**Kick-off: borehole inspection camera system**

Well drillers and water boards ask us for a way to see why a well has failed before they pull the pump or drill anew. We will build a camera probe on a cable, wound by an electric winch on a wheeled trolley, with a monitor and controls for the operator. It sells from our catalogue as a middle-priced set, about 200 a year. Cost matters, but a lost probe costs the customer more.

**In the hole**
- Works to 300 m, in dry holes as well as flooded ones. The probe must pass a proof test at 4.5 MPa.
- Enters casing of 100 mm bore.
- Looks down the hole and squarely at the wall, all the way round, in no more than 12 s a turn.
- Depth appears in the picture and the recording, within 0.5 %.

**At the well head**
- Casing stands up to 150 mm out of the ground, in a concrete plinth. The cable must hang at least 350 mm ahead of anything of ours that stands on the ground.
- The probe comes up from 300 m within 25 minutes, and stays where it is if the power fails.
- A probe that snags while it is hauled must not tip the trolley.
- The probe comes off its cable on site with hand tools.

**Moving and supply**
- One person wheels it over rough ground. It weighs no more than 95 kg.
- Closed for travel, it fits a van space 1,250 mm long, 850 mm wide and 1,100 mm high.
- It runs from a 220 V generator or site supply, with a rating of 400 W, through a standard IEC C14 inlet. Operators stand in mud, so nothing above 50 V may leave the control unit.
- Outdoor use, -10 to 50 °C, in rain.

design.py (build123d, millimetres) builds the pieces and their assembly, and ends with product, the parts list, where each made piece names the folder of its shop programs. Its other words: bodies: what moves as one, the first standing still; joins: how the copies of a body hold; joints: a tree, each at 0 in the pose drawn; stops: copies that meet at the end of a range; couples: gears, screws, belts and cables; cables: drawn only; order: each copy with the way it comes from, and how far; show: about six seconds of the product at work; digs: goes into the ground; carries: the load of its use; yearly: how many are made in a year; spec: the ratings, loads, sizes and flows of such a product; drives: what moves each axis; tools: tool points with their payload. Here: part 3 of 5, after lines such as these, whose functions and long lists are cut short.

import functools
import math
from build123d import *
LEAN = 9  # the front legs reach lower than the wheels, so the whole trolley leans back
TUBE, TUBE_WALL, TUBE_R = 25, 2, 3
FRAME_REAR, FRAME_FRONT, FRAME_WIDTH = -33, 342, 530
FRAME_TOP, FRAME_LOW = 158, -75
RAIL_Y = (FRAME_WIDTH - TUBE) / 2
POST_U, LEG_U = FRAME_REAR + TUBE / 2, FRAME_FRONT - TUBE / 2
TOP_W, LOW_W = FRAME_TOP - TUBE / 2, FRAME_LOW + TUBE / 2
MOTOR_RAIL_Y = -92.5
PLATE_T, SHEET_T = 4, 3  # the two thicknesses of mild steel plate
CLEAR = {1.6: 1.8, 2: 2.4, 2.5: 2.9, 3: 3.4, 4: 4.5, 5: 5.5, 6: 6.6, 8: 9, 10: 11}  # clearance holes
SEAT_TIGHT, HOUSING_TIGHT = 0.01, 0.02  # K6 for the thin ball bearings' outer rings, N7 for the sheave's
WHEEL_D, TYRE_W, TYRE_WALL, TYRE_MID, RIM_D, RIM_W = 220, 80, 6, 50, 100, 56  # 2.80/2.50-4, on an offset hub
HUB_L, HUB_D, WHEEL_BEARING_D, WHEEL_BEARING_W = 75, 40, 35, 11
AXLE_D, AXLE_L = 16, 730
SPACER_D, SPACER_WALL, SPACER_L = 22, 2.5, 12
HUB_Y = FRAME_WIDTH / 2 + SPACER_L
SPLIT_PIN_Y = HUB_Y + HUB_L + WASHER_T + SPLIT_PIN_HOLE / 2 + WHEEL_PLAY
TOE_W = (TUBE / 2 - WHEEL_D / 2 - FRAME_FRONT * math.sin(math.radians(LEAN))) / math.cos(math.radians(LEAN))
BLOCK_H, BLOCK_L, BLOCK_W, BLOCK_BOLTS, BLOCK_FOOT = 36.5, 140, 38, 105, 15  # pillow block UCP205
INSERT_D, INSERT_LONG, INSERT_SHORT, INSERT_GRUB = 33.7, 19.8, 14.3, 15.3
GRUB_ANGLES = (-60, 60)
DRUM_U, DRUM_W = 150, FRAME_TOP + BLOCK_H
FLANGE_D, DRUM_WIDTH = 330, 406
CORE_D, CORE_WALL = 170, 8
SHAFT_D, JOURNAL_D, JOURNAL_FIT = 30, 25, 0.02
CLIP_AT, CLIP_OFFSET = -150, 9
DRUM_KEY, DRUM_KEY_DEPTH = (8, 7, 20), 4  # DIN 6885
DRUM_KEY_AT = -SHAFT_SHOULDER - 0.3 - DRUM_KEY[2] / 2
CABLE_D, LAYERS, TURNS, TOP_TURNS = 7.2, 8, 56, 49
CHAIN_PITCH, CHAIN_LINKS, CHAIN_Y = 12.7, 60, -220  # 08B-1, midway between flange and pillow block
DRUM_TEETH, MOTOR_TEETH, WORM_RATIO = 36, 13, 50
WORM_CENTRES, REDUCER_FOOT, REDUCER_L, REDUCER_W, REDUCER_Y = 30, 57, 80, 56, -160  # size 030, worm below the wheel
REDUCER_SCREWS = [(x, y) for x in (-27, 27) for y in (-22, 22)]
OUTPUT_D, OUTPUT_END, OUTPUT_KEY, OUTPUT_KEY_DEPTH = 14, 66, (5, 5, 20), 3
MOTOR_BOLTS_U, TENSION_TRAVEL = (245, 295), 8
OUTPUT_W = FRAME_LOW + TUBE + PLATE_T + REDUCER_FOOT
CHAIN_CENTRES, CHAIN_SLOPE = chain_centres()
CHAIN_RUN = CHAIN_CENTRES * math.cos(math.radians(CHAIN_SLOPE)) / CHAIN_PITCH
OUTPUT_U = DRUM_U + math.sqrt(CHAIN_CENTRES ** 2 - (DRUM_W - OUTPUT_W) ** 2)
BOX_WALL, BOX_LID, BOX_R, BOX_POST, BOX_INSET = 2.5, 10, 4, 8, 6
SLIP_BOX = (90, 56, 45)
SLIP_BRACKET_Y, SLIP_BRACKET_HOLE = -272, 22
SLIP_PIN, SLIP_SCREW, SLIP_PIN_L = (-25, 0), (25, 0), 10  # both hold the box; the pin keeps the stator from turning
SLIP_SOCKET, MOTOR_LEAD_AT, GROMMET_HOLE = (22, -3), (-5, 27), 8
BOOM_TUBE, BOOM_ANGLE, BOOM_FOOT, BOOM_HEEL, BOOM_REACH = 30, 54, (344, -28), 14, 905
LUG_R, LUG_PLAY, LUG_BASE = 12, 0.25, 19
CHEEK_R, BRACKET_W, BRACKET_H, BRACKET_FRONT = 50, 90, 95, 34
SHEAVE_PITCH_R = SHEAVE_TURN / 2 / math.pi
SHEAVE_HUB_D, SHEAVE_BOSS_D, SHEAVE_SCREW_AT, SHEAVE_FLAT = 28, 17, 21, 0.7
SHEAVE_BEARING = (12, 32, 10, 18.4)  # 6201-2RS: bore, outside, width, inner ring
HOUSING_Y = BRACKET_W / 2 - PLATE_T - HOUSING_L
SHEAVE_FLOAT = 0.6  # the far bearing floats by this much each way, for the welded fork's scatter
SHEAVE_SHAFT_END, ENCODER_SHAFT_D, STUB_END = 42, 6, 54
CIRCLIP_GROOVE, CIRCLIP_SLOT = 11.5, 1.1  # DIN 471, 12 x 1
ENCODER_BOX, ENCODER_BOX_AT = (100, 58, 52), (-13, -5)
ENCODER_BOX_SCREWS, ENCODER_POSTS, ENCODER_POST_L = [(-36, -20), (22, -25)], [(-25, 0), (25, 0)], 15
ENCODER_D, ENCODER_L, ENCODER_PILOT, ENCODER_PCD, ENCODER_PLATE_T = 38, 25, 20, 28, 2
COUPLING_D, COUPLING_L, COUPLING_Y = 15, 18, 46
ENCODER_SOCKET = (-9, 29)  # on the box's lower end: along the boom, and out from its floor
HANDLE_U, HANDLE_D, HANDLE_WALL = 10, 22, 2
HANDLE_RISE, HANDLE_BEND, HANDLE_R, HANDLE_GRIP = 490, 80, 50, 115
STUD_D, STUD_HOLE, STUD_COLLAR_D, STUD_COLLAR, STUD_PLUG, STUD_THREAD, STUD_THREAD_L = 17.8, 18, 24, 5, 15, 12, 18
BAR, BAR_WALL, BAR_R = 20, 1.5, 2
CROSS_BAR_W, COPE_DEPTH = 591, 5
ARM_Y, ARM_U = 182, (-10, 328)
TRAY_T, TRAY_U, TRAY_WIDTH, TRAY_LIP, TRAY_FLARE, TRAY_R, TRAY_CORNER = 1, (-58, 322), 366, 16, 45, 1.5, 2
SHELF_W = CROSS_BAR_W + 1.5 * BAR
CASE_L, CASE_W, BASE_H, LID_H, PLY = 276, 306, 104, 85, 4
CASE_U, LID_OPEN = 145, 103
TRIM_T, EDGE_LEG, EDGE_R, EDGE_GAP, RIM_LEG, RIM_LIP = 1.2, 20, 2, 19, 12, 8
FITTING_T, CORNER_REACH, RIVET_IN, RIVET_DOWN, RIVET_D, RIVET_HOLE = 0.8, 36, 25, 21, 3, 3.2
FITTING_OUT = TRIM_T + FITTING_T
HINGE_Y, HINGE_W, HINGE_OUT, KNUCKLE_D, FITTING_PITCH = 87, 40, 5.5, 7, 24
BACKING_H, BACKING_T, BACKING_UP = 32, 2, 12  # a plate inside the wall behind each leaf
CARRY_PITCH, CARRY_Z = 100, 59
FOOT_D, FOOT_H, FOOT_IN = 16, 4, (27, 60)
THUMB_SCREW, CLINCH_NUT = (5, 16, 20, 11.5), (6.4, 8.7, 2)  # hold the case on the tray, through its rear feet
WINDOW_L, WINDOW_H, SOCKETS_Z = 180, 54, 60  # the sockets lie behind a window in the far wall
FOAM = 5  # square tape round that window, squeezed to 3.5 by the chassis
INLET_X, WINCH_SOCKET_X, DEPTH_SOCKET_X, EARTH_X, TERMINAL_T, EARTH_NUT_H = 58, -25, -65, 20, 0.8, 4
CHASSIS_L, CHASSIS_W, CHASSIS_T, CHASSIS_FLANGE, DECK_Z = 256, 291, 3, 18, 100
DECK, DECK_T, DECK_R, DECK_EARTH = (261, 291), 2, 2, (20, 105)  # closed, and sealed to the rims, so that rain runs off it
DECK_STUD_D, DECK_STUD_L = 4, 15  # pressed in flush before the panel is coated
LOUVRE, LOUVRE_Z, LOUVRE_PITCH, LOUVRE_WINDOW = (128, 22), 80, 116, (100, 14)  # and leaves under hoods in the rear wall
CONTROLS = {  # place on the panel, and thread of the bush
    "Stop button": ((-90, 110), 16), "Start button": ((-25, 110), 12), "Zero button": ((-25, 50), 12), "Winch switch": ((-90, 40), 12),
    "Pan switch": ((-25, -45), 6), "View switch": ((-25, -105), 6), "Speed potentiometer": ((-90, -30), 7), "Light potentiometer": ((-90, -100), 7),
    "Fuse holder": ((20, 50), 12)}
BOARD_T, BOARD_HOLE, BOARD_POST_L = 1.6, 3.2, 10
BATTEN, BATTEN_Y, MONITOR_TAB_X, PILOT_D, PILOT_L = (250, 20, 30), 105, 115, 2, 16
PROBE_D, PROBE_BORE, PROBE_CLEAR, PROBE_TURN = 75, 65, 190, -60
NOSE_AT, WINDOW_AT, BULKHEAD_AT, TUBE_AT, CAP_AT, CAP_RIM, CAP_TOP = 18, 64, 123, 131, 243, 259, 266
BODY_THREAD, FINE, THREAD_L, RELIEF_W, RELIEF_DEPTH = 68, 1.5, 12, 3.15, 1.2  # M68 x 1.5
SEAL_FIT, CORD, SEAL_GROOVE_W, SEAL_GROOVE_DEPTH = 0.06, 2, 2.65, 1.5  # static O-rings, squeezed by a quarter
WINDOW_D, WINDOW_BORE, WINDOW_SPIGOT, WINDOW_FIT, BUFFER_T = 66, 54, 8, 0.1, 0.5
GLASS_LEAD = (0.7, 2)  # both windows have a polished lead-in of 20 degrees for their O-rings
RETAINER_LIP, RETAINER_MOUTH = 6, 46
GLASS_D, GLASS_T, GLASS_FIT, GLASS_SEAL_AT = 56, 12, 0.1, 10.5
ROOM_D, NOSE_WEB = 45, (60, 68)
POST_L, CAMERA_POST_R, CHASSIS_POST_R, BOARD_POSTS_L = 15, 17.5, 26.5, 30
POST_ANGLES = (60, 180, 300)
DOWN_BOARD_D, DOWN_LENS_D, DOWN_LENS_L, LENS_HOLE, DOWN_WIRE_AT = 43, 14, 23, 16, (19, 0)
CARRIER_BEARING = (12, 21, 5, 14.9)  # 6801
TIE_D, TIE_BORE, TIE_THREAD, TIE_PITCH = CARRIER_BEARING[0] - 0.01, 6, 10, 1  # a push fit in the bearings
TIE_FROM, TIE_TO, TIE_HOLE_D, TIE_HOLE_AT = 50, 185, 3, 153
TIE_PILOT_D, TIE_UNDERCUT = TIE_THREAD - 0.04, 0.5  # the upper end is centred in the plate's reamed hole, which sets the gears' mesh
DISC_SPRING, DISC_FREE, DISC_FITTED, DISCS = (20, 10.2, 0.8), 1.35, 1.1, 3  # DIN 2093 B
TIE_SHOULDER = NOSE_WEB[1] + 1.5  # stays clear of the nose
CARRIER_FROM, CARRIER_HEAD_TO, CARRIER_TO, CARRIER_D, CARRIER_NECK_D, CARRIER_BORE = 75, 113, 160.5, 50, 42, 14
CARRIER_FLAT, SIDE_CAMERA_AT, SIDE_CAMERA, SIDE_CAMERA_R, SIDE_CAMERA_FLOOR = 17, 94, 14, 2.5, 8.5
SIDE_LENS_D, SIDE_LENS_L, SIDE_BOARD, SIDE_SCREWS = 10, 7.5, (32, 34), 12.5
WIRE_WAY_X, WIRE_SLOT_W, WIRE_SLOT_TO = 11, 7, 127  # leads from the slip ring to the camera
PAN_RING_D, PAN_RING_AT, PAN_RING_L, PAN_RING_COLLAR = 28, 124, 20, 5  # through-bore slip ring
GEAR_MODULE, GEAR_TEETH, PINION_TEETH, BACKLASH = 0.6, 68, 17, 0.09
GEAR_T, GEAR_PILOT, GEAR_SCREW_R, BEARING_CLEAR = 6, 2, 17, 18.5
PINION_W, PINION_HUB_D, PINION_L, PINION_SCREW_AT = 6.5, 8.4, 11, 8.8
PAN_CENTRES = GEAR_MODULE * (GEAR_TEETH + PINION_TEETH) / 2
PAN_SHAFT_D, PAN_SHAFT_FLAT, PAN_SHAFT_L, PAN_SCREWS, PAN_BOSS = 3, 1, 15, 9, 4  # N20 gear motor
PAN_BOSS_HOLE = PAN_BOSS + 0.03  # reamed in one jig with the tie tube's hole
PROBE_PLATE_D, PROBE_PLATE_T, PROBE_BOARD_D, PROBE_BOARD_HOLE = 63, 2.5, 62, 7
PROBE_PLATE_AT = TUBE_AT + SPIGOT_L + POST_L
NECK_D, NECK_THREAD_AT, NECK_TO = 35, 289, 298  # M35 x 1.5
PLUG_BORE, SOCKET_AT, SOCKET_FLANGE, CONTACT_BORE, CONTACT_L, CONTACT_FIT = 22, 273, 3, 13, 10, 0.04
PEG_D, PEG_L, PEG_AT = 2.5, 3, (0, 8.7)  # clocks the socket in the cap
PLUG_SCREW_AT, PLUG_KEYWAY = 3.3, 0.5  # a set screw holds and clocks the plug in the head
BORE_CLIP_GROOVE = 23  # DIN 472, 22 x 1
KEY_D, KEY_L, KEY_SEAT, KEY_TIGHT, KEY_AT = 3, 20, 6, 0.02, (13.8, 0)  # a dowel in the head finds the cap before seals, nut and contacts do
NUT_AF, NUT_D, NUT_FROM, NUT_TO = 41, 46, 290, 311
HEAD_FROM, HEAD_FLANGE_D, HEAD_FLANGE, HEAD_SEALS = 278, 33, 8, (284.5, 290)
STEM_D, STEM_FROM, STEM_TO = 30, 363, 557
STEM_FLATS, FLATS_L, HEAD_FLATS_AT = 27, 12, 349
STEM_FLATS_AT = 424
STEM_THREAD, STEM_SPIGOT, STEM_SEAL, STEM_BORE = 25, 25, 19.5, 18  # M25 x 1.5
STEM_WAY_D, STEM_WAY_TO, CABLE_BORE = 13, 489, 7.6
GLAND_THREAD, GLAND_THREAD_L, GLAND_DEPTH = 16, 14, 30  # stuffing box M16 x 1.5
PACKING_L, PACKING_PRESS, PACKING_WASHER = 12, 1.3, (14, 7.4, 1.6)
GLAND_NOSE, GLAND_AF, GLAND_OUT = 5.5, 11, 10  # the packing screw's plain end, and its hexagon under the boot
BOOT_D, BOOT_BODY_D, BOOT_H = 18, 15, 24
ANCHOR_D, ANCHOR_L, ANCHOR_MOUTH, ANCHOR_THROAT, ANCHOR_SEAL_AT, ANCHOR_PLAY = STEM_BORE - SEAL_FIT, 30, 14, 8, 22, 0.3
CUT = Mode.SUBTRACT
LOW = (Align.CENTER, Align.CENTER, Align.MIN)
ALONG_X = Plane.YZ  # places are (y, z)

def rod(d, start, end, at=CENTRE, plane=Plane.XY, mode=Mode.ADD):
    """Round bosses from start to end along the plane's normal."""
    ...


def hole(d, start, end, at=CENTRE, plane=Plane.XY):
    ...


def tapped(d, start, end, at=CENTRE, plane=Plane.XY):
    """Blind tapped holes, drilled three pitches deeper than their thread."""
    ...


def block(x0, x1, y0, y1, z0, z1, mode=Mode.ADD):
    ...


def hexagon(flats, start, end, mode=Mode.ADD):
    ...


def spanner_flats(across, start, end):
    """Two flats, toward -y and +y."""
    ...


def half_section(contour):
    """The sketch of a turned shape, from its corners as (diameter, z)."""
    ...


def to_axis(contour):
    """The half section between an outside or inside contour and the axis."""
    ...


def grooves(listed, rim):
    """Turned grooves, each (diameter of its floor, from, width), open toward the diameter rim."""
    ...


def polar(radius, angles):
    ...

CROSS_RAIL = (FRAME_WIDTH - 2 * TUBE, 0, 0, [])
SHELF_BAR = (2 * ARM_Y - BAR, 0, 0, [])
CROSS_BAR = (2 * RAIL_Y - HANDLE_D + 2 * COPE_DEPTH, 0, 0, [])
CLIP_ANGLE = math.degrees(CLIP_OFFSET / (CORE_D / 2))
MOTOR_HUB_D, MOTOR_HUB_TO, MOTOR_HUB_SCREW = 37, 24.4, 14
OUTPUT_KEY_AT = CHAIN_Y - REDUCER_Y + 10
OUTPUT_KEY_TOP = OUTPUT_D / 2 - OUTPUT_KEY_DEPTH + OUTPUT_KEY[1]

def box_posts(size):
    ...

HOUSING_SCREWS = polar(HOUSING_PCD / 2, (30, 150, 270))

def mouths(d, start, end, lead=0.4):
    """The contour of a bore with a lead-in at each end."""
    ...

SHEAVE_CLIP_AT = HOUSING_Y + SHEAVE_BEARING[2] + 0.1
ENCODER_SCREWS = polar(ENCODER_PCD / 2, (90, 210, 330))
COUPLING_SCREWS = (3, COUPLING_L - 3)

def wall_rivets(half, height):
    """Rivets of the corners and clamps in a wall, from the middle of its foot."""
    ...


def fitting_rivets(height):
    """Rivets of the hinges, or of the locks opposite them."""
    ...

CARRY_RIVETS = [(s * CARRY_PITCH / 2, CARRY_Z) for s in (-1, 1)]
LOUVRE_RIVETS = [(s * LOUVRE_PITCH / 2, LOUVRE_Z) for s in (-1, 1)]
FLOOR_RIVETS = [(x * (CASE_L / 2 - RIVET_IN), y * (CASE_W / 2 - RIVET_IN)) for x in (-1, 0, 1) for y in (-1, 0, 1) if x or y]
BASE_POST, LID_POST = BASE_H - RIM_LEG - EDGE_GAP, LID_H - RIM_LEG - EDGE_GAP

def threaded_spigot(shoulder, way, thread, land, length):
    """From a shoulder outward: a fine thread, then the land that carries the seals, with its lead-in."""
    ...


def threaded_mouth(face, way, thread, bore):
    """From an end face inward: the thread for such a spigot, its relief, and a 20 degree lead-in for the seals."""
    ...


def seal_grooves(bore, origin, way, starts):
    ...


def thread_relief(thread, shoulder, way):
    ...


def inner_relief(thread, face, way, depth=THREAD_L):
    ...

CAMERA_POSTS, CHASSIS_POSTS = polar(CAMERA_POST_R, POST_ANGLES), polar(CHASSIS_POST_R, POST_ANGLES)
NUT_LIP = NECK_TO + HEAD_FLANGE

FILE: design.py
NUT_OUTSIDE = [(NUT_AF - 1, NUT_FROM), (NUT_D, NUT_FROM + 1.8), (NUT_D, NUT_TO - 1.8), (NUT_AF - 1, NUT_TO)]
NUT_INSIDE = [(NECK_D + 0.6, NUT_FROM), (NECK_D, NUT_FROM + 0.3), (NECK_D, NUT_LIP), (STEM_D + 0.3, NUT_LIP), (STEM_D + 0.3, NUT_TO)]
NUT_RELIEF = inner_relief(NECK_D, NUT_LIP, -1, 0)


def make_union_nut():
    with BuildPart() as nut:
        revolve(to_axis(NUT_OUTSIDE), Axis.Z)
        hexagon(NUT_AF, NUT_FROM, NUT_TO, Mode.INTERSECT)
        revolve(to_axis(NUT_INSIDE), Axis.Z, mode=CUT)
        grooves(NUT_RELIEF, STEM_D + 1)
    return nut.part


PLUG_LAND = PLUG_BORE - SEAL_FIT
HEAD_TO = STEM_FROM + STEM_SPIGOT
HEAD_OUTSIDE = [(PLUG_LAND - 1, HEAD_FROM), (PLUG_LAND, HEAD_FROM + 1), (PLUG_LAND, NECK_TO), (HEAD_FLANGE_D, NECK_TO), (HEAD_FLANGE_D, NUT_LIP), (STEM_D, NUT_LIP),
                (STEM_D, STEM_FROM - 0.5), (STEM_D - 1, STEM_FROM), *threaded_spigot(STEM_FROM, 1, STEM_THREAD, PLUG_LAND, STEM_SPIGOT)]
HEAD_PLUG_SEALS = seal_grooves(PLUG_BORE, 0, 1, HEAD_SEALS)
HEAD_STEM_SEAL = seal_grooves(PLUG_BORE, STEM_FROM, 1, [STEM_SEAL])
HEAD_RELIEF = thread_relief(STEM_THREAD, STEM_FROM, 1)


def make_cable_head():
    with BuildPart() as head:
        revolve(to_axis(HEAD_OUTSIDE), Axis.Z)
        grooves(HEAD_PLUG_SEALS + HEAD_STEM_SEAL + HEAD_RELIEF, STEM_D)
        revolve(to_axis(mouths(CONTACT_BORE, HEAD_FROM, HEAD_TO)), Axis.Z, mode=CUT)
        spanner_flats(STEM_FLATS, HEAD_FLATS_AT, HEAD_FLATS_AT + FLATS_L)
        hole(KEY_D - KEY_TIGHT, NECK_TO, NECK_TO + KEY_SEAT, [KEY_AT])
        hole(3, 0, PLUG_BORE, [(0, HEAD_FROM + PLUG_SCREW_AT)], ALONG_X)
    return head.part


STEM_OUTSIDE = [(STEM_D - 1, STEM_FROM), (STEM_D, STEM_FROM + 0.5), (STEM_D, STEM_TO - 1.5), (STEM_D - 3, STEM_TO)]
ANCHOR_FROM = HEAD_TO + ANCHOR_PLAY
STEM_ROOF = ANCHOR_FROM + ANCHOR_L
STEM_MOUTH = [*threaded_mouth(STEM_FROM, 1, STEM_THREAD, PLUG_BORE), (PLUG_BORE, HEAD_TO + 2), (STEM_BORE + 1.4, HEAD_TO + 2), (STEM_BORE, HEAD_TO + 4), (STEM_BORE, STEM_ROOF)]
STEM_RELIEF = inner_relief(STEM_THREAD, STEM_FROM, 1)
GLAND_BORE, GLAND_FLOOR = GLAND_THREAD - FINE, STEM_TO - GLAND_DEPTH


def make_stem():
    """Rests on the cable's anchor with its roof, and has the stuffing box in its top."""
    with BuildPart() as stem:
        revolve(to_axis(STEM_OUTSIDE), Axis.Z)
        revolve(to_axis(STEM_MOUTH), Axis.Z, mode=CUT)
        grooves(STEM_RELIEF, PLUG_BORE)
        hole(STEM_WAY_D, STEM_ROOF, STEM_WAY_TO)
        hole(CABLE_BORE, STEM_WAY_TO, GLAND_FLOOR)
        hole(GLAND_BORE, GLAND_FLOOR, STEM_TO)
        hole(GLAND_THREAD, STEM_TO - GLAND_THREAD_L, STEM_TO)
        spanner_flats(STEM_FLATS, STEM_FLATS_AT, STEM_FLATS_AT + FLATS_L)
    return stem.part


ANCHOR_OUTSIDE = [(ANCHOR_D, ANCHOR_FROM), (ANCHOR_D, STEM_ROOF - 0.6), (ANCHOR_D - 1.2, STEM_ROOF)]
ANCHOR_CONE = [(ANCHOR_MOUTH, ANCHOR_FROM), (ANCHOR_THROAT, STEM_ROOF - 6), (ANCHOR_THROAT, STEM_ROOF)]
ANCHOR_SEAL = seal_grooves(STEM_BORE, ANCHOR_FROM, 1, [ANCHOR_SEAL_AT])


def make_cable_anchor():
    """The aramid is spread in its cone and potted on the bench, so that the cores carry no load. It is then drawn loose into the stem, where it is the second seal."""
    with BuildPart() as anchor:
        revolve(to_axis(ANCHOR_OUTSIDE), Axis.Z)
        revolve(to_axis(ANCHOR_CONE), Axis.Z, mode=CUT)
        grooves(ANCHOR_SEAL, STEM_BORE)
    return anchor.part


def make_potting():
    with BuildPart() as potting:
        revolve(to_axis(ANCHOR_CONE), Axis.Z)
        hole(CABLE_D, ANCHOR_FROM, STEM_ROOF)
    return potting.part


def make_cable_packing():
    """Drawn at its free length. The screw, at 2.5 N m, squeezes it on to the jacket with 6 MPa."""
    return plain_ring(GLAND_BORE, CABLE_D, PACKING_L + PACKING_PRESS)


GLAND_FROM, GLAND_TO = GLAND_FLOOR + PACKING_L + PACKING_WASHER[2], STEM_TO + GLAND_OUT
GLAND_SHOULDER, GLAND_CORNERS = STEM_TO - 1, GLAND_AF + 2
GLAND_OUTSIDE = [(PACKING_WASHER[0] - 1, GLAND_FROM), (PACKING_WASHER[0], GLAND_FROM + 0.5), (PACKING_WASHER[0], GLAND_FROM + GLAND_NOSE - 1), (GLAND_THREAD, GLAND_FROM + GLAND_NOSE),
                 (GLAND_THREAD, GLAND_SHOULDER - 1), (GLAND_THREAD - 2, GLAND_SHOULDER), (GLAND_CORNERS, GLAND_SHOULDER), (GLAND_CORNERS, GLAND_TO - 1), (GLAND_AF, GLAND_TO)]


def make_packing_screw():
    with BuildPart() as screw:
        revolve(to_axis(GLAND_OUTSIDE), Axis.Z)
        with BuildSketch(Plane.XY.offset(GLAND_SHOULDER)):
            Circle(GLAND_THREAD)
            RegularPolygon(GLAND_AF / 2, 6, major_radius=False, mode=CUT)
        extrude(amount=GLAND_TO - GLAND_SHOULDER, mode=CUT)
        revolve(to_axis(mouths(CABLE_BORE, GLAND_FROM, GLAND_TO)), Axis.Z, mode=CUT)
    return screw.part


def make_cable_boot():
    """Stretched over the packing screw's hexagon; it eases the cable's bend, and seals nothing."""
    with BuildPart() as boot:
        revolve(to_axis([(BOOT_D, 0), (BOOT_D, 4), (BOOT_BODY_D, 6), (BOOT_BODY_D - 1, BOOT_H - 7), (CABLE_D + 2.5, BOOT_H)]), Axis.Z)
        hexagon(GLAND_AF - 0.4, 0, GLAND_OUT + 1, CUT)
        hole(CABLE_D, 0, BOOT_H)
    return boot.part


CONTACTS = polar(3.5, range(30, 360, 60))
PLUG_LIP, CONTACT_MATE = 0.8, 6


def make_probe_socket():
    """Its flange lies on z = 0."""
    with BuildPart() as socket:
        rod(CONTACT_BORE - CONTACT_FIT, -CONTACT_L, 0)
        rod(PLUG_BORE - 0.4, 0, SOCKET_FLANGE)
        rod(1.2, -CONTACT_L - 4, HEAD_FROM - SOCKET_AT + CONTACT_MATE, CONTACTS)
        rod(PEG_D, -PEG_L, 0, [PEG_AT])
    return socket.part


def make_probe_plug():
    """Its lip lies under z = 0."""
    floor = CONTACT_BORE / 2 - PLUG_KEYWAY
    with BuildPart() as plug:
        rod(CONTACT_BORE - CONTACT_FIT, 0, CONTACT_L)
        rod(CONTACT_BORE + 3, -PLUG_LIP, 0)
        rod(1.6, CONTACT_L, CONTACT_L + 4, CONTACTS)
        hole(1.2, -PLUG_LIP, CONTACT_MATE + 1, CONTACTS)
        hole(3.1, floor, CONTACT_BORE, [(0, PLUG_SCREW_AT)], ALONG_X)
    return plug.part


def make_side_window():
    length, (wide, deep) = BULKHEAD_AT - WINDOW_AT - 2 * BUFFER_T, GLASS_LEAD
    with BuildPart() as window:
        rod(WINDOW_D, 0, length)
        revolve(to_axis([(WINDOW_BORE + 2 * wide, 0), (WINDOW_BORE, deep), (WINDOW_BORE, length - deep), (WINDOW_BORE + 2 * wide, length)]), Axis.Z, mode=CUT)
    return window.part


def make_down_window():
    wide, deep = GLASS_LEAD
    with BuildPart() as window:
        revolve(to_axis([(GLASS_D - 2 * wide, 0), (GLASS_D, deep), (GLASS_D, GLASS_T - deep), (GLASS_D - 2 * wide, GLASS_T)]), Axis.Z)
    return window.part


def plain_ring(outside, inside, length):
    with BuildPart() as ring:
        rod(outside, 0, length)
        hole(inside, 0, length)
    return ring.part


def make_window_buffer():
    return plain_ring(WINDOW_D, WINDOW_BORE + 0.4, BUFFER_T)


def make_glass_buffer():
    return plain_ring(GLASS_D - 0.4, RETAINER_MOUTH + 1, BUFFER_T)


LOWER_BEARING_AT, UPPER_BEARING_AT = CARRIER_FROM, CARRIER_TO + GEAR_T - CARRIER_BEARING[2]
TIE_OUTSIDE = [(TIE_THREAD - 1.4, TIE_FROM), (TIE_THREAD, TIE_FROM + 0.7), (TIE_THREAD, TIE_SHOULDER), (TIE_D - 0.6, TIE_SHOULDER), (TIE_D, TIE_SHOULDER + 0.3),
               (TIE_D, PROBE_PLATE_AT - 0.3), (TIE_D - 0.6, PROBE_PLATE_AT), (TIE_PILOT_D, PROBE_PLATE_AT), (TIE_PILOT_D, TIE_TO - 0.7), (TIE_PILOT_D - 1.4, TIE_TO)]
TIE_CLIP_GROOVES = [(CIRCLIP_GROOVE, LOWER_BEARING_AT - CIRCLIP_SLOT, CIRCLIP_SLOT), (CIRCLIP_GROOVE, CARRIER_TO + GEAR_T + 0.2, CIRCLIP_SLOT)]
TIE_RELIEFS = [(TIE_THREAD - 1.4, TIE_SHOULDER - 2, 2), (TIE_THREAD - TIE_UNDERCUT, PROBE_PLATE_AT, TIE_UNDERCUT)]


def make_tie_tube():
    """Draws the nose up against the window, is the side camera's axle, and carries the wires."""
    with BuildPart() as tube:
        revolve(to_axis(TIE_OUTSIDE), Axis.Z)
        grooves(TIE_CLIP_GROOVES + TIE_RELIEFS, TIE_D + 1)
        hole(TIE_BORE, TIE_FROM, TIE_TO)
        hole(TIE_HOLE_D, 0, TIE_D, [(0, TIE_HOLE_AT)], ALONG_X)
    return tube.part


def make_wire_bush():
    """Lines the tie tube's side hole."""
    return plain_ring(TIE_HOLE_D + 0.2, TIE_HOLE_D - 0.8, 4)


PAN_POCKET_D, CARRIER_SEAT_D = PAN_RING_D + 0.1, CARRIER_BEARING[1] - SEAT_TIGHT
CARRIER_OUTSIDE = [(CARRIER_D - 1, CARRIER_FROM), (CARRIER_D, CARRIER_FROM + 0.5), (CARRIER_D, CARRIER_HEAD_TO - 0.5), (CARRIER_D - 1, CARRIER_HEAD_TO), (CARRIER_NECK_D, CARRIER_HEAD_TO),
                   (CARRIER_NECK_D, CARRIER_TO - 2), (CARRIER_NECK_D - 3.4, CARRIER_TO - 1), (CARRIER_NECK_D - 3.4, CARRIER_TO)]
CARRIER_SEAT = [(CARRIER_BEARING[1] + 0.8, CARRIER_FROM), (CARRIER_SEAT_D, CARRIER_FROM + 0.4), (CARRIER_SEAT_D, CARRIER_FROM + CARRIER_BEARING[2]),
                (BEARING_CLEAR, CARRIER_FROM + CARRIER_BEARING[2]), (BEARING_CLEAR, CARRIER_FROM + CARRIER_BEARING[2] + 1), (CARRIER_BORE, CARRIER_FROM + CARRIER_BEARING[2] + 1)]
CARRIER_POCKET = [(CARRIER_BORE, PAN_RING_AT), (PAN_POCKET_D, PAN_RING_AT), (PAN_POCKET_D, CARRIER_TO - 0.4), (PAN_POCKET_D + 0.8, CARRIER_TO)]
GEAR_SCREWS, GEAR_THREAD_L = polar(GEAR_SCREW_R, POST_ANGLES), 7
SIDE_BOARD_SCREWS, SIDE_THREAD_L = [(s * SIDE_SCREWS, SIDE_CAMERA_AT) for s in (-1, 1)], 5
SIDE_POCKET, CARRIER_FLAT_TO = SIDE_CAMERA + 0.2, CARRIER_HEAD_TO + 1
PAN_RING_SCREW_AT = PAN_RING_AT + PAN_RING_L / 2


def make_camera_carrier():
    """The side camera looks along +x."""
    with BuildPart() as carrier:
        revolve(to_axis(CARRIER_OUTSIDE), Axis.Z)
        revolve(to_axis(CARRIER_SEAT + CARRIER_POCKET), Axis.Z, mode=CUT)
        block(CARRIER_FLAT, CARRIER_D, -CARRIER_D, CARRIER_D, CARRIER_FROM, CARRIER_FLAT_TO, CUT)
        with BuildSketch(Plane.YZ.offset(SIDE_CAMERA_FLOOR)):
            with Locations((0, SIDE_CAMERA_AT)):
                RectangleRounded(SIDE_POCKET, SIDE_POCKET, SIDE_CAMERA_R)
            with Locations((0, (SIDE_CAMERA_AT + WIRE_SLOT_TO) / 2)):
                SlotOverall(WIRE_SLOT_TO - SIDE_CAMERA_AT, WIRE_SLOT_W, rotation=90)
        extrude(amount=CARRIER_FLAT, mode=CUT)
        tapped(2, CARRIER_FLAT, CARRIER_FLAT - SIDE_THREAD_L, SIDE_BOARD_SCREWS, ALONG_X)
        tapped(2.5, CARRIER_TO, CARRIER_TO - GEAR_THREAD_L, GEAR_SCREWS)
        hole(3, 0, CARRIER_D, [(0, PAN_RING_SCREW_AT)], ALONG_X)
    return carrier.part


def gear_outline(teeth):
    """Involute teeth of 20 degrees, the first on +x."""
    pitch = GEAR_MODULE * teeth / 2
    base, root, tip = pitch * math.cos(math.radians(20)), pitch - 1.25 * GEAR_MODULE, pitch + GEAR_MODULE
    involute = lambda r: math.tan(math.acos(min(base / r, 1))) - math.acos(min(base / r, 1))
    half = lambda r: math.degrees((math.pi * GEAR_MODULE / 2 - BACKLASH) / (2 * pitch) + involute(pitch) - involute(r))
    start = max(base, root)
    with BuildSketch() as outline:
        with BuildLine():
            for k in range(teeth):
                at = lambda r, side, turn=0: polar(r, [(k + turn) * 360 / teeth + side * half(r)])[0]
                for side in (-1, 1):
                    ThreePointArc(at(start, side), at((start + tip) / 2, side), at(tip, side))
                    if start > root:
                        Line(at(root, side), at(start, side))
                Line(at(tip, -1), at(tip, 1))
                Line(at(root, 1), at(root, -1, 1))
        make_face()
    return outline.sketch


GEAR_FROM, GEAR_TO = CARRIER_TO - GEAR_PILOT, CARRIER_TO + GEAR_T
GEAR_PILOT_D = PAN_POCKET_D - 0.04
GEAR_OUTSIDE = [(GEAR_PILOT_D - 0.8, GEAR_FROM), (GEAR_PILOT_D, GEAR_FROM + 0.4), (GEAR_PILOT_D, CARRIER_TO), (GEAR_MODULE * (GEAR_TEETH + 2), CARRIER_TO), (GEAR_MODULE * (GEAR_TEETH + 2), GEAR_TO)]
GEAR_INSIDE = [(BEARING_CLEAR, GEAR_FROM), (BEARING_CLEAR, UPPER_BEARING_AT), (CARRIER_SEAT_D, UPPER_BEARING_AT), (CARRIER_SEAT_D, GEAR_TO - 0.4), (CARRIER_BEARING[1] + 0.8, GEAR_TO)]


def make_carrier_gear():
    with BuildPart() as gear:
        extrude(Plane.XY.offset(CARRIER_TO) * gear_outline(GEAR_TEETH), GEAR_T, dir=(0, 0, 1))
        revolve(to_axis(GEAR_OUTSIDE[:3]), Axis.Z)
        revolve(to_axis(GEAR_INSIDE), Axis.Z, mode=CUT)
        hole(CLEAR[2.5], CARRIER_TO, GEAR_TO, GEAR_SCREWS)
    return gear.part


PINION_OUTSIDE = [(GEAR_MODULE * (PINION_TEETH + 2), 0), (GEAR_MODULE * (PINION_TEETH + 2), PINION_W), (PINION_HUB_D, PINION_W), (PINION_HUB_D, PINION_L - 0.3), (PINION_HUB_D - 0.6, PINION_L)]


def make_pinion():
    with BuildPart() as pinion:
        extrude(gear_outline(PINION_TEETH), PINION_W, dir=(0, 0, 1))
        revolve(to_axis(PINION_OUTSIDE[2:]), Axis.Z)
        revolve(to_axis(mouths(PAN_SHAFT_D, 0, PINION_L, 0.3)), Axis.Z, mode=CUT)
        hole(2, 0, PINION_HUB_D, [(0, PINION_SCREW_AT)], ALONG_X)
    return pinion.part


PAN_MOTOR_SCREWS = [(PAN_CENTRES, s * PAN_SCREWS / 2) for s in (-1, 1)]


def make_probe_plate():
    with BuildPart() as plate:
        rod(PROBE_PLATE_D, 0, PROBE_PLATE_T)
        hole(TIE_THREAD, 0, PROBE_PLATE_T)
        hole(CLEAR[3], 0, PROBE_PLATE_T, CHASSIS_POSTS)
        hole(PAN_BOSS_HOLE, 0, PROBE_PLATE_T, [(PAN_CENTRES, 0)])
        hole(CLEAR[1.6], 0, PROBE_PLATE_T, PAN_MOTOR_SCREWS)
    return plate.part


def make_pan_motor():
    """N20 gear motor; its face is z = 0, and the shaft points down."""
    with BuildPart() as motor:
        block(-5, 5, -6, 6, 0, 9)
        block(-5, 5, -4, 4, 1.5, 8, CUT)
        rod(7, 1.5, 8)
        with BuildSketch(Plane.XY.offset(9)):
            Circle(6)
            Rectangle(10, 13, mode=Mode.INTERSECT)
        extrude(amount=15)
        rod(PAN_BOSS, -0.8, 0)
        with Locations((0, -4, 24), (0, 4, 24)):
            Box(1.8, 0.4, 2, align=LOW)
        hole(PAN_SHAFT_D + 0.06, -0.8, 5)
        hole(1.6, 0, 2.2, [(0, y) for _, y in PAN_MOTOR_SCREWS])
    return motor.part


def make_pan_motor_shaft():
    with BuildPart() as shaft:
        rod(PAN_SHAFT_D, -PAN_SHAFT_L, 4.9)
        block(PAN_SHAFT_FLAT, 2, -2, 2, -PAN_SHAFT_L, -2, CUT)
    return shaft.part


def make_pan_ring_rotor():
    """The outer part of the slip ring, which turns with the carrier."""
    return plain_ring(PAN_RING_D, 18.1, PAN_RING_L)


def make_pan_ring_stator():
    with BuildPart() as stator:
        rod(18, 0.5, PAN_RING_L + 0.2)
        rod(20, PAN_RING_L + 0.2, PAN_RING_L + PAN_RING_COLLAR)
        hole(CARRIER_BEARING[0] + 0.04, 0, PAN_RING_L + PAN_RING_COLLAR)
        hole(3, 0, -PAN_RING_D, [(0, PAN_RING_L + PAN_RING_COLLAR / 2)], ALONG_X)
    return stator.part


def make_side_camera():
    """Looks along z; the lamp board lies on z = 0."""
    with BuildPart() as camera:
        with BuildSketch():
            RectangleRounded(SIDE_CAMERA, SIDE_CAMERA, SIDE_CAMERA_R)
        extrude(amount=SIDE_CAMERA_FLOOR - CARRIER_FLAT)
        rod(SIDE_LENS_D, 0, SIDE_LENS_L)
        revolve(to_axis([(3, SIDE_LENS_L - 1.5), (SIDE_LENS_D - 2, SIDE_LENS_L)]), Axis.Z, mode=CUT)
    return camera.part


def make_side_lamp_board():
    with BuildPart() as board:
        with BuildSketch():
            RectangleRounded(*SIDE_BOARD, 2)
        extrude(amount=BOARD_T)
        hole(SIDE_LENS_D + 0.6, 0, BOARD_T)
        hole(2.2, 0, BOARD_T, [(y, 0) for y, _ in SIDE_BOARD_SCREWS])
    return board.part

def make_down_camera():
    """A board camera that looks along z."""
    with BuildPart() as camera:
        rod(DOWN_BOARD_D - 1, 0, BOARD_T)
        block(-8.5, 8.5, -8.5, 8.5, BOARD_T, 8)
        rod(DOWN_LENS_D, 8, BOARD_T + DOWN_LENS_L)
        revolve(to_axis([(4, DOWN_LENS_L), (DOWN_LENS_D - 2, BOARD_T + DOWN_LENS_L)]), Axis.Z, mode=CUT)
        hole(BOARD_HOLE, 0, BOARD_T, CAMERA_POSTS)
        hole(7, 0, BOARD_T, [DOWN_WIRE_AT])
    return camera.part


def make_down_lamp_board():
    with BuildPart() as board:
        rod(DOWN_BOARD_D, 0, BOARD_T)
        hole(LENS_HOLE, 0, BOARD_T)
        hole(BOARD_HOLE, 0, BOARD_T, CAMERA_POSTS)
    return board.part


def make_probe_board():
    with BuildPart() as board:
        rod(PROBE_BOARD_D, 0, BOARD_T)
        hole(PROBE_BOARD_HOLE, 0, BOARD_T)
        hole(BOARD_HOLE, 0, BOARD_T, CHASSIS_POSTS)
    return board.part


# ================================================================ standard parts
CAP_HEADS = {1.6: (3, 1.6, 1.5), 2: (3.8, 2, 1.5), 2.5: (4.5, 2.5, 2), 3: (5.5, 3, 2.5)}  # ISO 4762: head, height, key
BUTTON_HEADS = {3: (5.7, 1.65, 2), 4: (7.6, 2.2, 2.5), 5: (9.5, 2.75, 3)}  # ISO 7380
FLANGE_HEADS = {4: (7, 4.7, 10), 6: (10, 6.6, 14.2), 8: (13, 8.1, 18), 10: (15, 9.2, 22.3), 12: (18, 11.5, 26)}  # DIN 6921 and 6923: flats, height, flange


def cap_screw(d, length):
    head, height, key = CAP_HEADS[d]
    with BuildPart() as screw:
        rod(head, 0, height)
        rod(d, -length, 0)
        hexagon(key, height / 2, height, CUT)
    return screw.part


def button_screw(d, length):
    head, height, key = BUTTON_HEADS[d]
    with BuildPart() as screw:
        revolve(to_axis([(d, -length), (d, 0), (head, 0), (head, 0.15 * height), (0.85 * head, 0.55 * height), (0.45 * head + 0.6, height)]), Axis.Z)
        hexagon(key, 0.35 * height, height, CUT)
    return screw.part


def set_screw(d, length):
    with BuildPart() as screw:
        revolve(to_axis([(0.76 * d, -length), (d, 0.12 * d - length), (d, 0)]), Axis.Z)
        hexagon(d / 2, -0.4 * length, 0, CUT)
    return screw.part


def pointed_screw(contour, top):
    with BuildPart() as screw:
        revolve(to_axis(contour), Axis.Z)
        block(-1.5, 1.5, -0.35, 0.35, top - 1, top, CUT)
        block(-0.35, 0.35, -1.5, 1.5, top - 1, top, CUT)
    return screw.part


def flange_bolt(d, length):
    flats, height, flange = FLANGE_HEADS[d]
    with BuildPart() as bolt:
        revolve(to_axis([(d - 1.2, -length), (d, 0.6 - length), (d, 0), (flange, 0), (flange, 0.15 * d), (flats, 0.3 * d)]), Axis.Z)
        hexagon(flats, 0, height)
    return bolt.part


def flange_nut(d):
    flats, _, flange = FLANGE_HEADS[d]
    with BuildPart() as nut:
        revolve(to_axis([(flange, 0), (flange, 0.15 * d), (flats, 0.3 * d)]), Axis.Z)
        hexagon(flats, 0, d)
        hole(d, 0, d)
    return nut.part


def thin_nut(d, flats, height):
    with BuildPart() as nut:
        hexagon(flats, 0, height)
        hole(d, 0, height)
    return nut.part


def standoff(length, stud):
    with BuildPart() as post:
        hexagon(5.5, 0, length)
        hole(3, length - 6 if stud else 0, length)
        if stud:
            rod(3, -stud, 0)
    return post.part


RIVET_GRIP = PLY + FITTING_OUT


def make_rivet(grip=RIVET_GRIP):
    with BuildPart() as rivet:
        head = [(5.2, 0), (4.6, 0.9), (2.4, 1.8)]
        revolve(to_axis([*[(d, -grip - z) for d, z in head[::-1]], (RIVET_D, -grip), (RIVET_D, 0), *head]), Axis.Z)
    return rivet.part


def make_circlip():
    inner = CIRCLIP_GROOVE / 2
    with BuildPart() as clip:
        with BuildSketch():
            with Locations((0, 0.36)):
                Circle(inner + 1.45)
            with Locations((-3.3, -6.1), (3.3, -6.1)):
                Circle(1.9)
                Circle(0.8, mode=CUT)
            Circle(inner, mode=CUT)
            Rectangle(3.3, 12, align=(Align.CENTER, Align.MAX), mode=CUT)
        extrude(amount=1)
    return clip.part


def make_bore_circlip():
    outer = BORE_CLIP_GROOVE / 2
    with BuildPart() as clip:
        with BuildSketch():
            Circle(outer)
            with Locations((0, -0.5)):
                Circle(outer - 2, mode=CUT)
            with Locations((-4.6, -8.1), (4.6, -8.1)):
                Circle(2)
                Circle(1, mode=CUT)
            Rectangle(5.1, outer, align=(Align.CENTER, Align.MAX), mode=CUT)
        extrude(amount=1)
    return clip.part


def make_disc_spring():
    """Drawn at its free height, and so a little into its neighbours; its outer edge bears on z = 0."""
    outside, inside, thick = DISC_SPRING
    low, high = (DISC_FITTED - DISC_FREE) / 2, (DISC_FITTED + DISC_FREE) / 2
    with BuildPart() as disc:
        revolve(half_section([(outside, low), (outside, low + thick), (inside, high), (inside, high - thick)]), Axis.Z)
    return disc.part


def dowel(d, length):
    with BuildPart() as pin:
        rod(d, 0, length)
        chamfer(pin.edges().filter_by(GeomType.CIRCLE), 0.1 * d)
    return pin.part


def make_thumb_screw():
    d, length, head, height = THUMB_SCREW
    with BuildPart() as screw:
        rod(head, height - 4, height)
        with Locations((0, 0, height - 2)):
            with PolarLocations(head / 2, 30):
                Box(0.6, 0.6, 4, rotation=(0, 0, 45), mode=CUT)  # knurl
        rod(2 * d, 0, height - 4)
        rod(d, -length, 0)
    return screw.part


def make_clinch_nut():
    shank, body, height = CLINCH_NUT
    with BuildPart() as nut:
        rod(body, 0, height)
        rod(shank, -0.9, 0)
        hole(THUMB_SCREW[0], -0.9, height)
    return nut.part


def make_clinch_stud():
    with BuildPart() as stud:
        rod(DECK_STUD_D, 0, DECK_STUD_L)
        chamfer(stud.edges().sort_by(Axis.Z)[-1], 0.45)
    return stud.part


def inner_ring(bearing):
    return plain_ring(bearing[3], bearing[0], bearing[2])


def outer_ring(bearing):
    _, outside, width, inner = bearing
    with BuildPart() as ring:
        add(plain_ring(outside, inner + 0.1, width))
        hole(0.7 * outside + 0.3 * bearing[0], 0, 0.3)  # the seals lie a little deep
        hole(0.7 * outside + 0.3 * bearing[0], width - 0.3, width)
    return ring.part


def o_ring(bore):
    with BuildPart() as ring:
        Torus((bore + CORD) / 2, CORD / 2)
    return ring.part


def make_rubber_foot():
    with BuildPart() as foot:
        revolve(to_axis([(FOOT_D - 2.6, -FOOT_H), (FOOT_D, 0)]), Axis.Z)
        hole(CLEAR[THUMB_SCREW[0]], -FOOT_H, 0)
    return foot.part


# ================================================================ where the pieces stand
X, Y, Z = Vector(1, 0, 0), Vector(0, 1, 0), Vector(0, 0, 1)
SIDES = (-1, 1)  # drive side first
FLIP = Rot(180, 0, 0)


def facing(origin, z, x=None):
    return Plane(origin=origin, x_dir=x, z_dir=z).location


def spread(frame, places, z=0, turn=Location()):
    return [frame * Pos(x, y, z) * turn for x, y in places]


def radial(frame, z, radius, angle=0):
    """The place of a set screw whose top stands at that radius."""
    return frame * Rot(0, 0, angle) * facing((radius, 0, z), X)


FRAME = Pos(0, 0, WHEEL_D / 2) * Rot(0, -LEAN, 0)
WHEELS = [FRAME * facing((0, side * HUB_Y, 0), side * Y, X) for side in SIDES]
MOTOR_BOLTS = [(u, y) for u in MOTOR_BOLTS_U for y in (-RAIL_Y, MOTOR_RAIL_Y)]
GEAR_MOTOR = FRAME * Pos(OUTPUT_U, REDUCER_Y, OUTPUT_W)
CHAIN = FRAME * facing((OUTPUT_U, CHAIN_Y, OUTPUT_W), Y, (DRUM_U - OUTPUT_U, 0, DRUM_W - OUTPUT_W))
MOTOR_SPROCKET = CHAIN * Rot(0, 0, 90 - CHAIN_SLOPE)
OUTPUT = MOTOR_SPROCKET * Pos(0, 0, REDUCER_Y - CHAIN_Y)
DRUM = CHAIN * Pos(CHAIN_CENTRES, 0, -CHAIN_Y) * Rot(0, 0, 90 - CHAIN_SLOPE - (math.ceil(CHAIN_RUN) - CHAIN_RUN) * 360 / DRUM_TEETH)
PILLOW_BLOCKS = [FRAME * facing((DRUM_U, side * RAIL_Y, DRUM_W), Y, X) for side in SIDES]
BLOCK_RINGS = [PILLOW_BLOCKS[0], PILLOW_BLOCKS[1] * Rot(0, 180, 0)]
BLOCK_SCREWS = [[(DRUM_U + s * BLOCK_BOLTS / 2, side * RAIL_Y) for s in SIDES] for side in SIDES]
CLIP = DRUM * Rot(0, 0, CLIP_ANGLE) * facing((CORE_D / 2, 0, CLIP_AT), X, Y)
SLIP_BRACKET = FRAME * facing((DRUM_U, SLIP_BRACKET_Y, DRUM_W), -Y, X)
SLIP = SLIP_BRACKET * Pos(0, 0, SHEET_T)

BOOM = FRAME * Pos(BOOM_FOOT[0], 0, BOOM_FOOT[1]) * Rot(0, 90 - BOOM_ANGLE, 0)
HEAD = BOOM * facing((0, 0, BOOM_REACH), -Y, X)
CHEEKS = [HEAD, HEAD * Rot(0, 180, 0)]
ENCODER_FLOOR = BRACKET_W / 2 + SHEET_T + BOX_WALL
ENCODER_BOX_PLACE = HEAD * Pos(*ENCODER_BOX_AT, ENCODER_FLOOR - BOX_WALL)
ENCODER = HEAD * Pos(0, 0, ENCODER_FLOOR + ENCODER_POST_L + ENCODER_PLATE_T)
COUPLING = HEAD * Pos(0, 0, COUPLING_Y) * Rot(0, 0, 110)
LUG_OUTSIDE = BOOM_TUBE / 2 + LUG_PLAY + PLATE_T

STUDS = [FRAME * Pos(HANDLE_U, side * RAIL_Y, FRAME_TOP) for side in SIDES]
GRIP_END = Pos(-HANDLE_R, 0, STUD_COLLAR + HANDLE_RISE) * Rot(0, -HANDLE_BEND, 0) * Pos(HANDLE_R, 0, HANDLE_GRIP)

CASE = FRAME * Pos(CASE_U, 0, SHELF_W + TRAY_T + FOOT_H)
HINGE = CASE * Pos(CASE_L / 2 + HINGE_OUT, 0, BASE_H)
LID = HINGE * Rot(0, LID_OPEN, 0) * Pos(-CASE_L / 2 - HINGE_OUT, 0, LID_H) * FLIP
SHELLS = [(CASE, BASE_H), (LID, LID_H)]
HALVES = [CASE_L / 2, CASE_W / 2] * 2  # the near, hinge, far and lock sides
PANEL = CASE * Pos(0, 0, DECK_Z + DECK_T)
CHASSIS_FLOOR = PLY + CHASSIS_T
MONITOR_PLACE = LID * Pos(0, 0, PLY + BATTEN[2])


def case_side(shell, k):
    """The middle of a side's foot: x along the side, y inward."""
    return shell * Rot(0, 0, 90 * k) * Pos(0, -HALVES[k - 1], 0)


def case_corner(shell, k):
    return case_side(shell, k) * Pos(-HALVES[k], 0, 0)


def wall_place(shell, k):
    return case_side(shell, k) * Pos(0, PLY, 0) * Rot(90, 0, 0)


def shell_rivets(shell, height):
    walls = [place for k in range(4) for place in spread(wall_place(shell, k), wall_rivets(HALVES[k], height), RIVET_GRIP)]
    return walls + spread(shell, FLOOR_RIVETS, -FITTING_OUT, FLIP)


def on_upright(x, out=0):
    """On the outside of the chassis' far upright."""
    return CASE * facing((x, CHASSIS_W / 2 + out, SOCKETS_Z), Y, X)


def control(name, z=0):
    return PANEL * Pos(*CONTROLS[name][0], z)


WINCH_SOCKETS = [SLIP * Pos(*SLIP_SOCKET, SLIP_BOX[2] - BOX_WALL), on_upright(WINCH_SOCKET_X, -CHASSIS_T) * Rot(0, 0, 180)]
DEPTH_SOCKETS = [ENCODER_BOX_PLACE * facing((ENCODER_BOX[0] / 2 - BOX_WALL, *ENCODER_SOCKET), X, -Z), on_upright(DEPTH_SOCKET_X, -CHASSIS_T) * Rot(0, 0, 180)]
SOCKET_WALLS = (BOX_WALL, CHASSIS_T)
EARTH_SEATS = [on_upright(EARTH_X, -CHASSIS_T) * FLIP, PANEL * Pos(*DECK_EARTH, -DECK_T) * FLIP]
POTENTIOMETERS = ("Speed potentiometer", "Light potentiometer")

PLUMB = HEAD.position + X * SHEAVE_PITCH_R
PROBE = Pos(PLUMB.X, 0, PROBE_CLEAR) * Rot(0, 0, PROBE_TURN)
SIDE_VIEW = PROBE * facing((CARRIER_FLAT, 0, SIDE_CAMERA_AT), X, Y)
PAN_MOTOR = PROBE * Pos(PAN_CENTRES, 0, PROBE_PLATE_AT + PROBE_PLATE_T)
PINION = PROBE * Pos(PAN_CENTRES, 0, CARRIER_TO)
DOWN_CAMERA_AT = NOSE_WEB[0] - POST_L
DOWN_BOARD_AT = DOWN_CAMERA_AT - BOARD_T - POST_L


def on_axis(*heights):
    return [PROBE * Pos(0, 0, z) for z in heights]


def seated(listed):
    return on_axis(*[start + width / 2 for _, start, width in listed])


PLACES = {
    # frame and wheels
    "Top rail": [FRAME * facing((POST_U, side * RAIL_Y, TOP_W), Y, X) for side in SIDES],
    "Rear post": [FRAME * facing((POST_U, side * RAIL_Y, TOP_W), -Y, -Z) for side in SIDES],
    "Front leg": [FRAME * facing((LEG_U, side * RAIL_Y, TOP_W), Y, -Z) for side in SIDES],
    "Front toe": [FRAME * facing((FRAME_FRONT, side * RAIL_Y, TOE_W), Y, X.rotate(Axis.Y, LEAN)) for side in SIDES],
    "Near rail": [FRAME * facing((POST_U, -RAIL_Y, LOW_W), -Y, X)],
    "Far rail": [FRAME * facing((POST_U, RAIL_Y, LOW_W), -Y, X)],
    "Motor rail": [FRAME * facing((FRAME_REAR + TUBE, MOTOR_RAIL_Y, LOW_W), -Y, X)],
    "Cross rail": [FRAME * facing((u, -CROSS_RAIL[0] / 2, LOW_W), X, Y) for u in (POST_U, LEG_U)],
    "Stay rail": [FRAME * facing((LEG_U, -CROSS_RAIL[0] / 2, TOP_W), X, Y)],
    "Motor bolt sleeve": spread(FRAME, MOTOR_BOLTS, FRAME_LOW),
    "Block bolt sleeve": spread(FRAME, BLOCK_SCREWS[0] + BLOCK_SCREWS[1], FRAME_TOP - TUBE),
    "Stay bolt sleeve": [FRAME * Pos(LEG_U, 0, FRAME_TOP - TUBE)],
    "Axle": [FRAME * facing((0, 0, 0), Y, Z)],
    "Boom lug": [FRAME * facing((LEG_U, y, FRAME_LOW + TUBE), -Y, X) for y in (PLATE_T - LUG_OUTSIDE, LUG_OUTSIDE)],
    "Anchor eye": [FRAME * facing((FRAME_REAR, 0, LOW_W - PLATE_T / 2), Z, -X)],
    "Wheel spacer": [wheel * Pos(0, 0, -SPACER_L) for wheel in WHEELS],
    "Wheel bearings": WHEELS, "Wheel rim": WHEELS, "Tyre": WHEELS,
    "Wheel washer": [wheel * Pos(0, 0, HUB_L) for wheel in WHEELS],
    "Split pin": [FRAME * Pos(0, side * SPLIT_PIN_Y, AXLE_D / 2) for side in SIDES],
    # winch drive
    "Motor plate": [FRAME * Pos(0, 0, FRAME_LOW + TUBE)],
    "Motor plate bolt": spread(FRAME, MOTOR_BOLTS, FRAME_LOW + TUBE + PLATE_T),
    "Motor plate nut": spread(FRAME, MOTOR_BOLTS, FRAME_LOW, FLIP),
    "Reducer bolt": spread(GEAR_MOTOR, REDUCER_SCREWS, -REDUCER_FOOT - PLATE_T, FLIP),
    "Reducer housing": [GEAR_MOTOR], "Reducer cover": [GEAR_MOTOR], "Reducer bearings": [GEAR_MOTOR], "Winch motor": [GEAR_MOTOR], "Winch motor cap": [GEAR_MOTOR],
    "Winch rotor": [GEAR_MOTOR * facing((0, 0, -WORM_CENTRES), X, Y)],
    "Worm wheel": [OUTPUT],
    "Output key": [OUTPUT * Pos(OUTPUT_D / 2 - OUTPUT_KEY_DEPTH, 0, OUTPUT_KEY_AT)],
    "Motor sprocket": [MOTOR_SPROCKET],
    "Sprocket set screw": [radial(MOTOR_SPROCKET, MOTOR_HUB_SCREW, OUTPUT_KEY_TOP + 10)],
    "Chain": [CHAIN],
    # drum
    "Drum shaft": [DRUM], "Drum core": [DRUM], "Core grommet": [DRUM], "Cable winding": [DRUM],
    "Drum flange": [DRUM * Pos(0, 0, z) for z in (-DRUM_WIDTH / 2 - PLATE_T, DRUM_WIDTH / 2)],
    "Cable clip": [CLIP],
    "Cable clip screw": [CLIP * Pos(0, 0, 1.6)],
    "Drum key": [DRUM * Pos(JOURNAL_D / 2 - DRUM_KEY_DEPTH, 0, DRUM_KEY_AT)],
    "Drum sprocket": [DRUM * Pos(0, 0, CHAIN_Y)],
    "Pillow block": PILLOW_BLOCKS,
    "Pillow block ring": BLOCK_RINGS,
    "Bearing set screw": [radial(ring, INSERT_GRUB, (JOURNAL_D - JOURNAL_FIT) / 2 + 6, angle - 90) for ring in BLOCK_RINGS for angle in GRUB_ANGLES],
    "Pillow block bolt": spread(FRAME, BLOCK_SCREWS[0], FRAME_TOP + BLOCK_FOOT + SHEET_T) + spread(FRAME, BLOCK_SCREWS[1], FRAME_TOP + BLOCK_FOOT),
    "Pillow block nut": spread(FRAME, BLOCK_SCREWS[0] + BLOCK_SCREWS[1], FRAME_TOP - TUBE, FLIP),
    # slip ring
    "Slip ring bracket": [SLIP_BRACKET], "Slip ring box": [SLIP], "Slip ring box lid": [SLIP],
    "Slip ring stator": [SLIP * Pos(0, 0, BOX_WALL)], "Slip ring rotor": [SLIP * Pos(0, 0, BOX_WALL)],
    "Slip ring screw": spread(SLIP, [SLIP_SCREW], BOX_WALL), "Slip ring pin": spread(SLIP, [SLIP_PIN], BOX_WALL),
    "Box lid screw": [place for box, size in ((SLIP, SLIP_BOX), (ENCODER_BOX_PLACE, ENCODER_BOX)) for place in spread(box, box_posts(size), size[2] - BOX_LID + 5)],
    "Motor lead grommet": [SLIP * facing((MOTOR_LEAD_AT[0], -SLIP_BOX[1] / 2, MOTOR_LEAD_AT[1]), Y)],
    "Winch socket": WINCH_SOCKETS, "Winch plug": WINCH_SOCKETS,
    "Winch socket nut": [socket * Pos(0, 0, wall) for socket, wall in zip(WINCH_SOCKETS, SOCKET_WALLS)],
    # boom and sheave
    "Boom": [BOOM * facing((0, 0, -BOOM_HEEL), -X, Z)],
    "Boom sleeve": [BOOM * facing((0, -BOOM_TUBE / 2, 0), Y)],
    "Boom stay": [FRAME * Pos(LEG_U, 0, FRAME_TOP)],
    "Boom foot bolt": [BOOM * facing((0, -LUG_OUTSIDE, 0), -Y)],
    "Stay bolt": [FRAME * Pos(LEG_U, 0, FRAME_TOP + PLATE_T)],
    "Boom nut": [BOOM * facing((0, LUG_OUTSIDE, 0), Y), FRAME * Pos(LEG_U, 0, FRAME_TOP - TUBE) * FLIP],
    "Sheave web": [BOOM * Pos(0, 0, BOOM_REACH - BRACKET_H)],
    "Encoder cheek": [HEAD * Pos(0, 0, BRACKET_W / 2 - PLATE_T)],
    "Far cheek": [HEAD * Pos(0, 0, -BRACKET_W / 2)],
    "Sheave": [HEAD], "Sheave shaft": [HEAD],
    "Bearing housing": [cheek * Pos(0, 0, HOUSING_Y) for cheek in CHEEKS],
    "Sheave bearing outer ring": [cheek * Pos(0, 0, HOUSING_Y) for cheek in CHEEKS],
    "Sheave bearing inner ring": [cheek * Pos(0, 0, HOUSING_Y) for cheek in CHEEKS],
    "Housing screw": [place for cheek in CHEEKS for place in spread(cheek, HOUSING_SCREWS, BRACKET_W / 2)],
    "Sheave circlip": [cheek * Pos(0, 0, SHEAVE_CLIP_AT + play) for cheek, play in zip(CHEEKS, (0, SHEAVE_FLOAT))],
    "Sheave set screw": [radial(HEAD, SHEAVE_SCREW_AT, SHEAVE_BEARING[0] / 2 - SHEAVE_FLAT + 8, 90)],
    "Encoder hood": [HEAD * Pos(0, 0, BRACKET_W / 2)],
    "Encoder box": [ENCODER_BOX_PLACE], "Encoder box lid": [ENCODER_BOX_PLACE],
    "Encoder box screw": spread(HEAD, ENCODER_BOX_SCREWS, ENCODER_FLOOR),
    "Encoder standoff": spread(HEAD, ENCODER_POSTS, ENCODER_FLOOR),
    "Encoder plate": [ENCODER * Pos(0, 0, -ENCODER_PLATE_T)],
    "Encoder": [ENCODER], "Encoder shaft": [ENCODER], "Coupling": [COUPLING],
    "Encoder screw": spread(ENCODER, ENCODER_SCREWS, -ENCODER_PLATE_T, FLIP) + spread(ENCODER, ENCODER_POSTS),
    "Coupling set screw": [radial(COUPLING, z, ENCODER_SHAFT_D / 2 + 4, 90) for z in COUPLING_SCREWS],
    "Depth socket": DEPTH_SOCKETS, "Depth plug": DEPTH_SOCKETS,
    "Depth socket nut": [socket * Pos(0, 0, wall) for socket, wall in zip(DEPTH_SOCKETS, SOCKET_WALLS)],
    # handles and shelf
    "Handle stud": STUDS,
    "Handle": [stud * Pos(0, 0, STUD_COLLAR) for stud in STUDS],
    "Grip plug": [stud * GRIP_END for stud in STUDS],
    "Handle nut": [stud * Pos(0, 0, -TUBE) * FLIP for stud in STUDS],
    "Cross bar": [FRAME * facing((HANDLE_U, -CROSS_BAR[0] / 2, CROSS_BAR_W), Z, Y)],
    "Shelf arm": [FRAME * Pos(ARM_U[0], side * ARM_Y, CROSS_BAR_W + BAR) for side in SIDES],
    "Arm plug": [FRAME * facing((u, side * ARM_Y, CROSS_BAR_W + BAR), end * X, Y) for side in SIDES for u, end in zip(ARM_U, SIDES)],
    "Shelf bar": [FRAME * facing((ARM_U[1] - BAR / 2, -SHELF_BAR[0] / 2, CROSS_BAR_W + BAR), Z, Y)],
    "Tray": [FRAME * Pos(sum(TRAY_U) / 2, 0, SHELF_W)],
    # the case's two shells: the base's copies come first
    "Case floor": [CASE], "Lid top": [LID],
    "Near wall": [wall_place(CASE, 0)], "Hinge wall": [wall_place(CASE, 1)], "Socket wall": [wall_place(CASE, 2)], "Lock wall": [wall_place(CASE, 3)],
    "Lid end": [wall_place(LID, k) for k in (0, 2)],
    "Lid side": [wall_place(LID, k) for k in (1, 3)],
    "Short edge": [case_side(shell, k) for shell, _ in SHELLS for k in (0, 2)],
    "Long edge": [case_side(shell, k) for shell, _ in SHELLS for k in (1, 3)],
    "Base post": [case_corner(CASE, k) * facing((0, 0, EDGE_GAP + BASE_POST / 2), Y, Z) for k in range(4)],
    "Lid post": [case_corner(LID, k) * facing((0, 0, EDGE_GAP + LID_POST / 2), Y, Z) for k in range(4)],
    "Short rim": [case_side(shell, k) * Pos(0, 0, height) for shell, height in SHELLS for k in (0, 2)],
    "Long rim": [case_side(shell, k) * Pos(0, 0, height) for shell, height in SHELLS for k in (1, 3)],
    "Case corner": [case_corner(shell, k) for shell, _ in SHELLS for k in range(4)],
    "Edge clamp": [case_side(shell, k) for shell, _ in SHELLS for k in range(4)],
    "Rim clamp": [case_corner(shell, k) * Pos(0, 0, height) for shell, height in SHELLS for k in range(4)],
    "Shell rivet": [place for shell in SHELLS for place in shell_rivets(*shell)],
    "Hinge rivet": [place for shell, height in SHELLS for place in spread(wall_place(shell, 1), fitting_rivets(height), RIVET_GRIP)],
    "Hinge backing": [wall_place(shell, 1) * Pos(side * HINGE_Y, height - RIVET_DOWN, -BACKING_T) for shell, height in SHELLS for side in SIDES],
    "Lock rivet": [place for shell, height in SHELLS for place in spread(wall_place(shell, 3), fitting_rivets(height), RIVET_GRIP)],
    "Carry handle rivet": spread(wall_place(CASE, 3), CARRY_RIVETS, RIVET_GRIP),
    "Hinge base leaf": [HINGE * Pos(0, side * HINGE_Y, 0) for side in SIDES],
    "Hinge lid leaf": [HINGE * Pos(0, side * HINGE_Y, 0) for side in SIDES],
    "Case lock": [wall_place(CASE, 3) * Pos(side * HINGE_Y, BASE_H, PLY) for side in SIDES],
    "Case hasp": [wall_place(LID, 3) * Pos(side * HINGE_Y, LID_H, PLY) for side in SIDES],
    "Carry handle": [wall_place(CASE, 3) * Pos(0, CARRY_Z, PLY)],
    "Louvre": [wall_place(CASE, 3) * Pos(0, LOUVRE_Z, PLY)],
    "Louvre rivet": spread(wall_place(CASE, 3), LOUVRE_RIVETS, RIVET_GRIP),
    "Window gasket": [wall_place(CASE, 2) * Pos(0, SOCKETS_Z, -FOAM)],
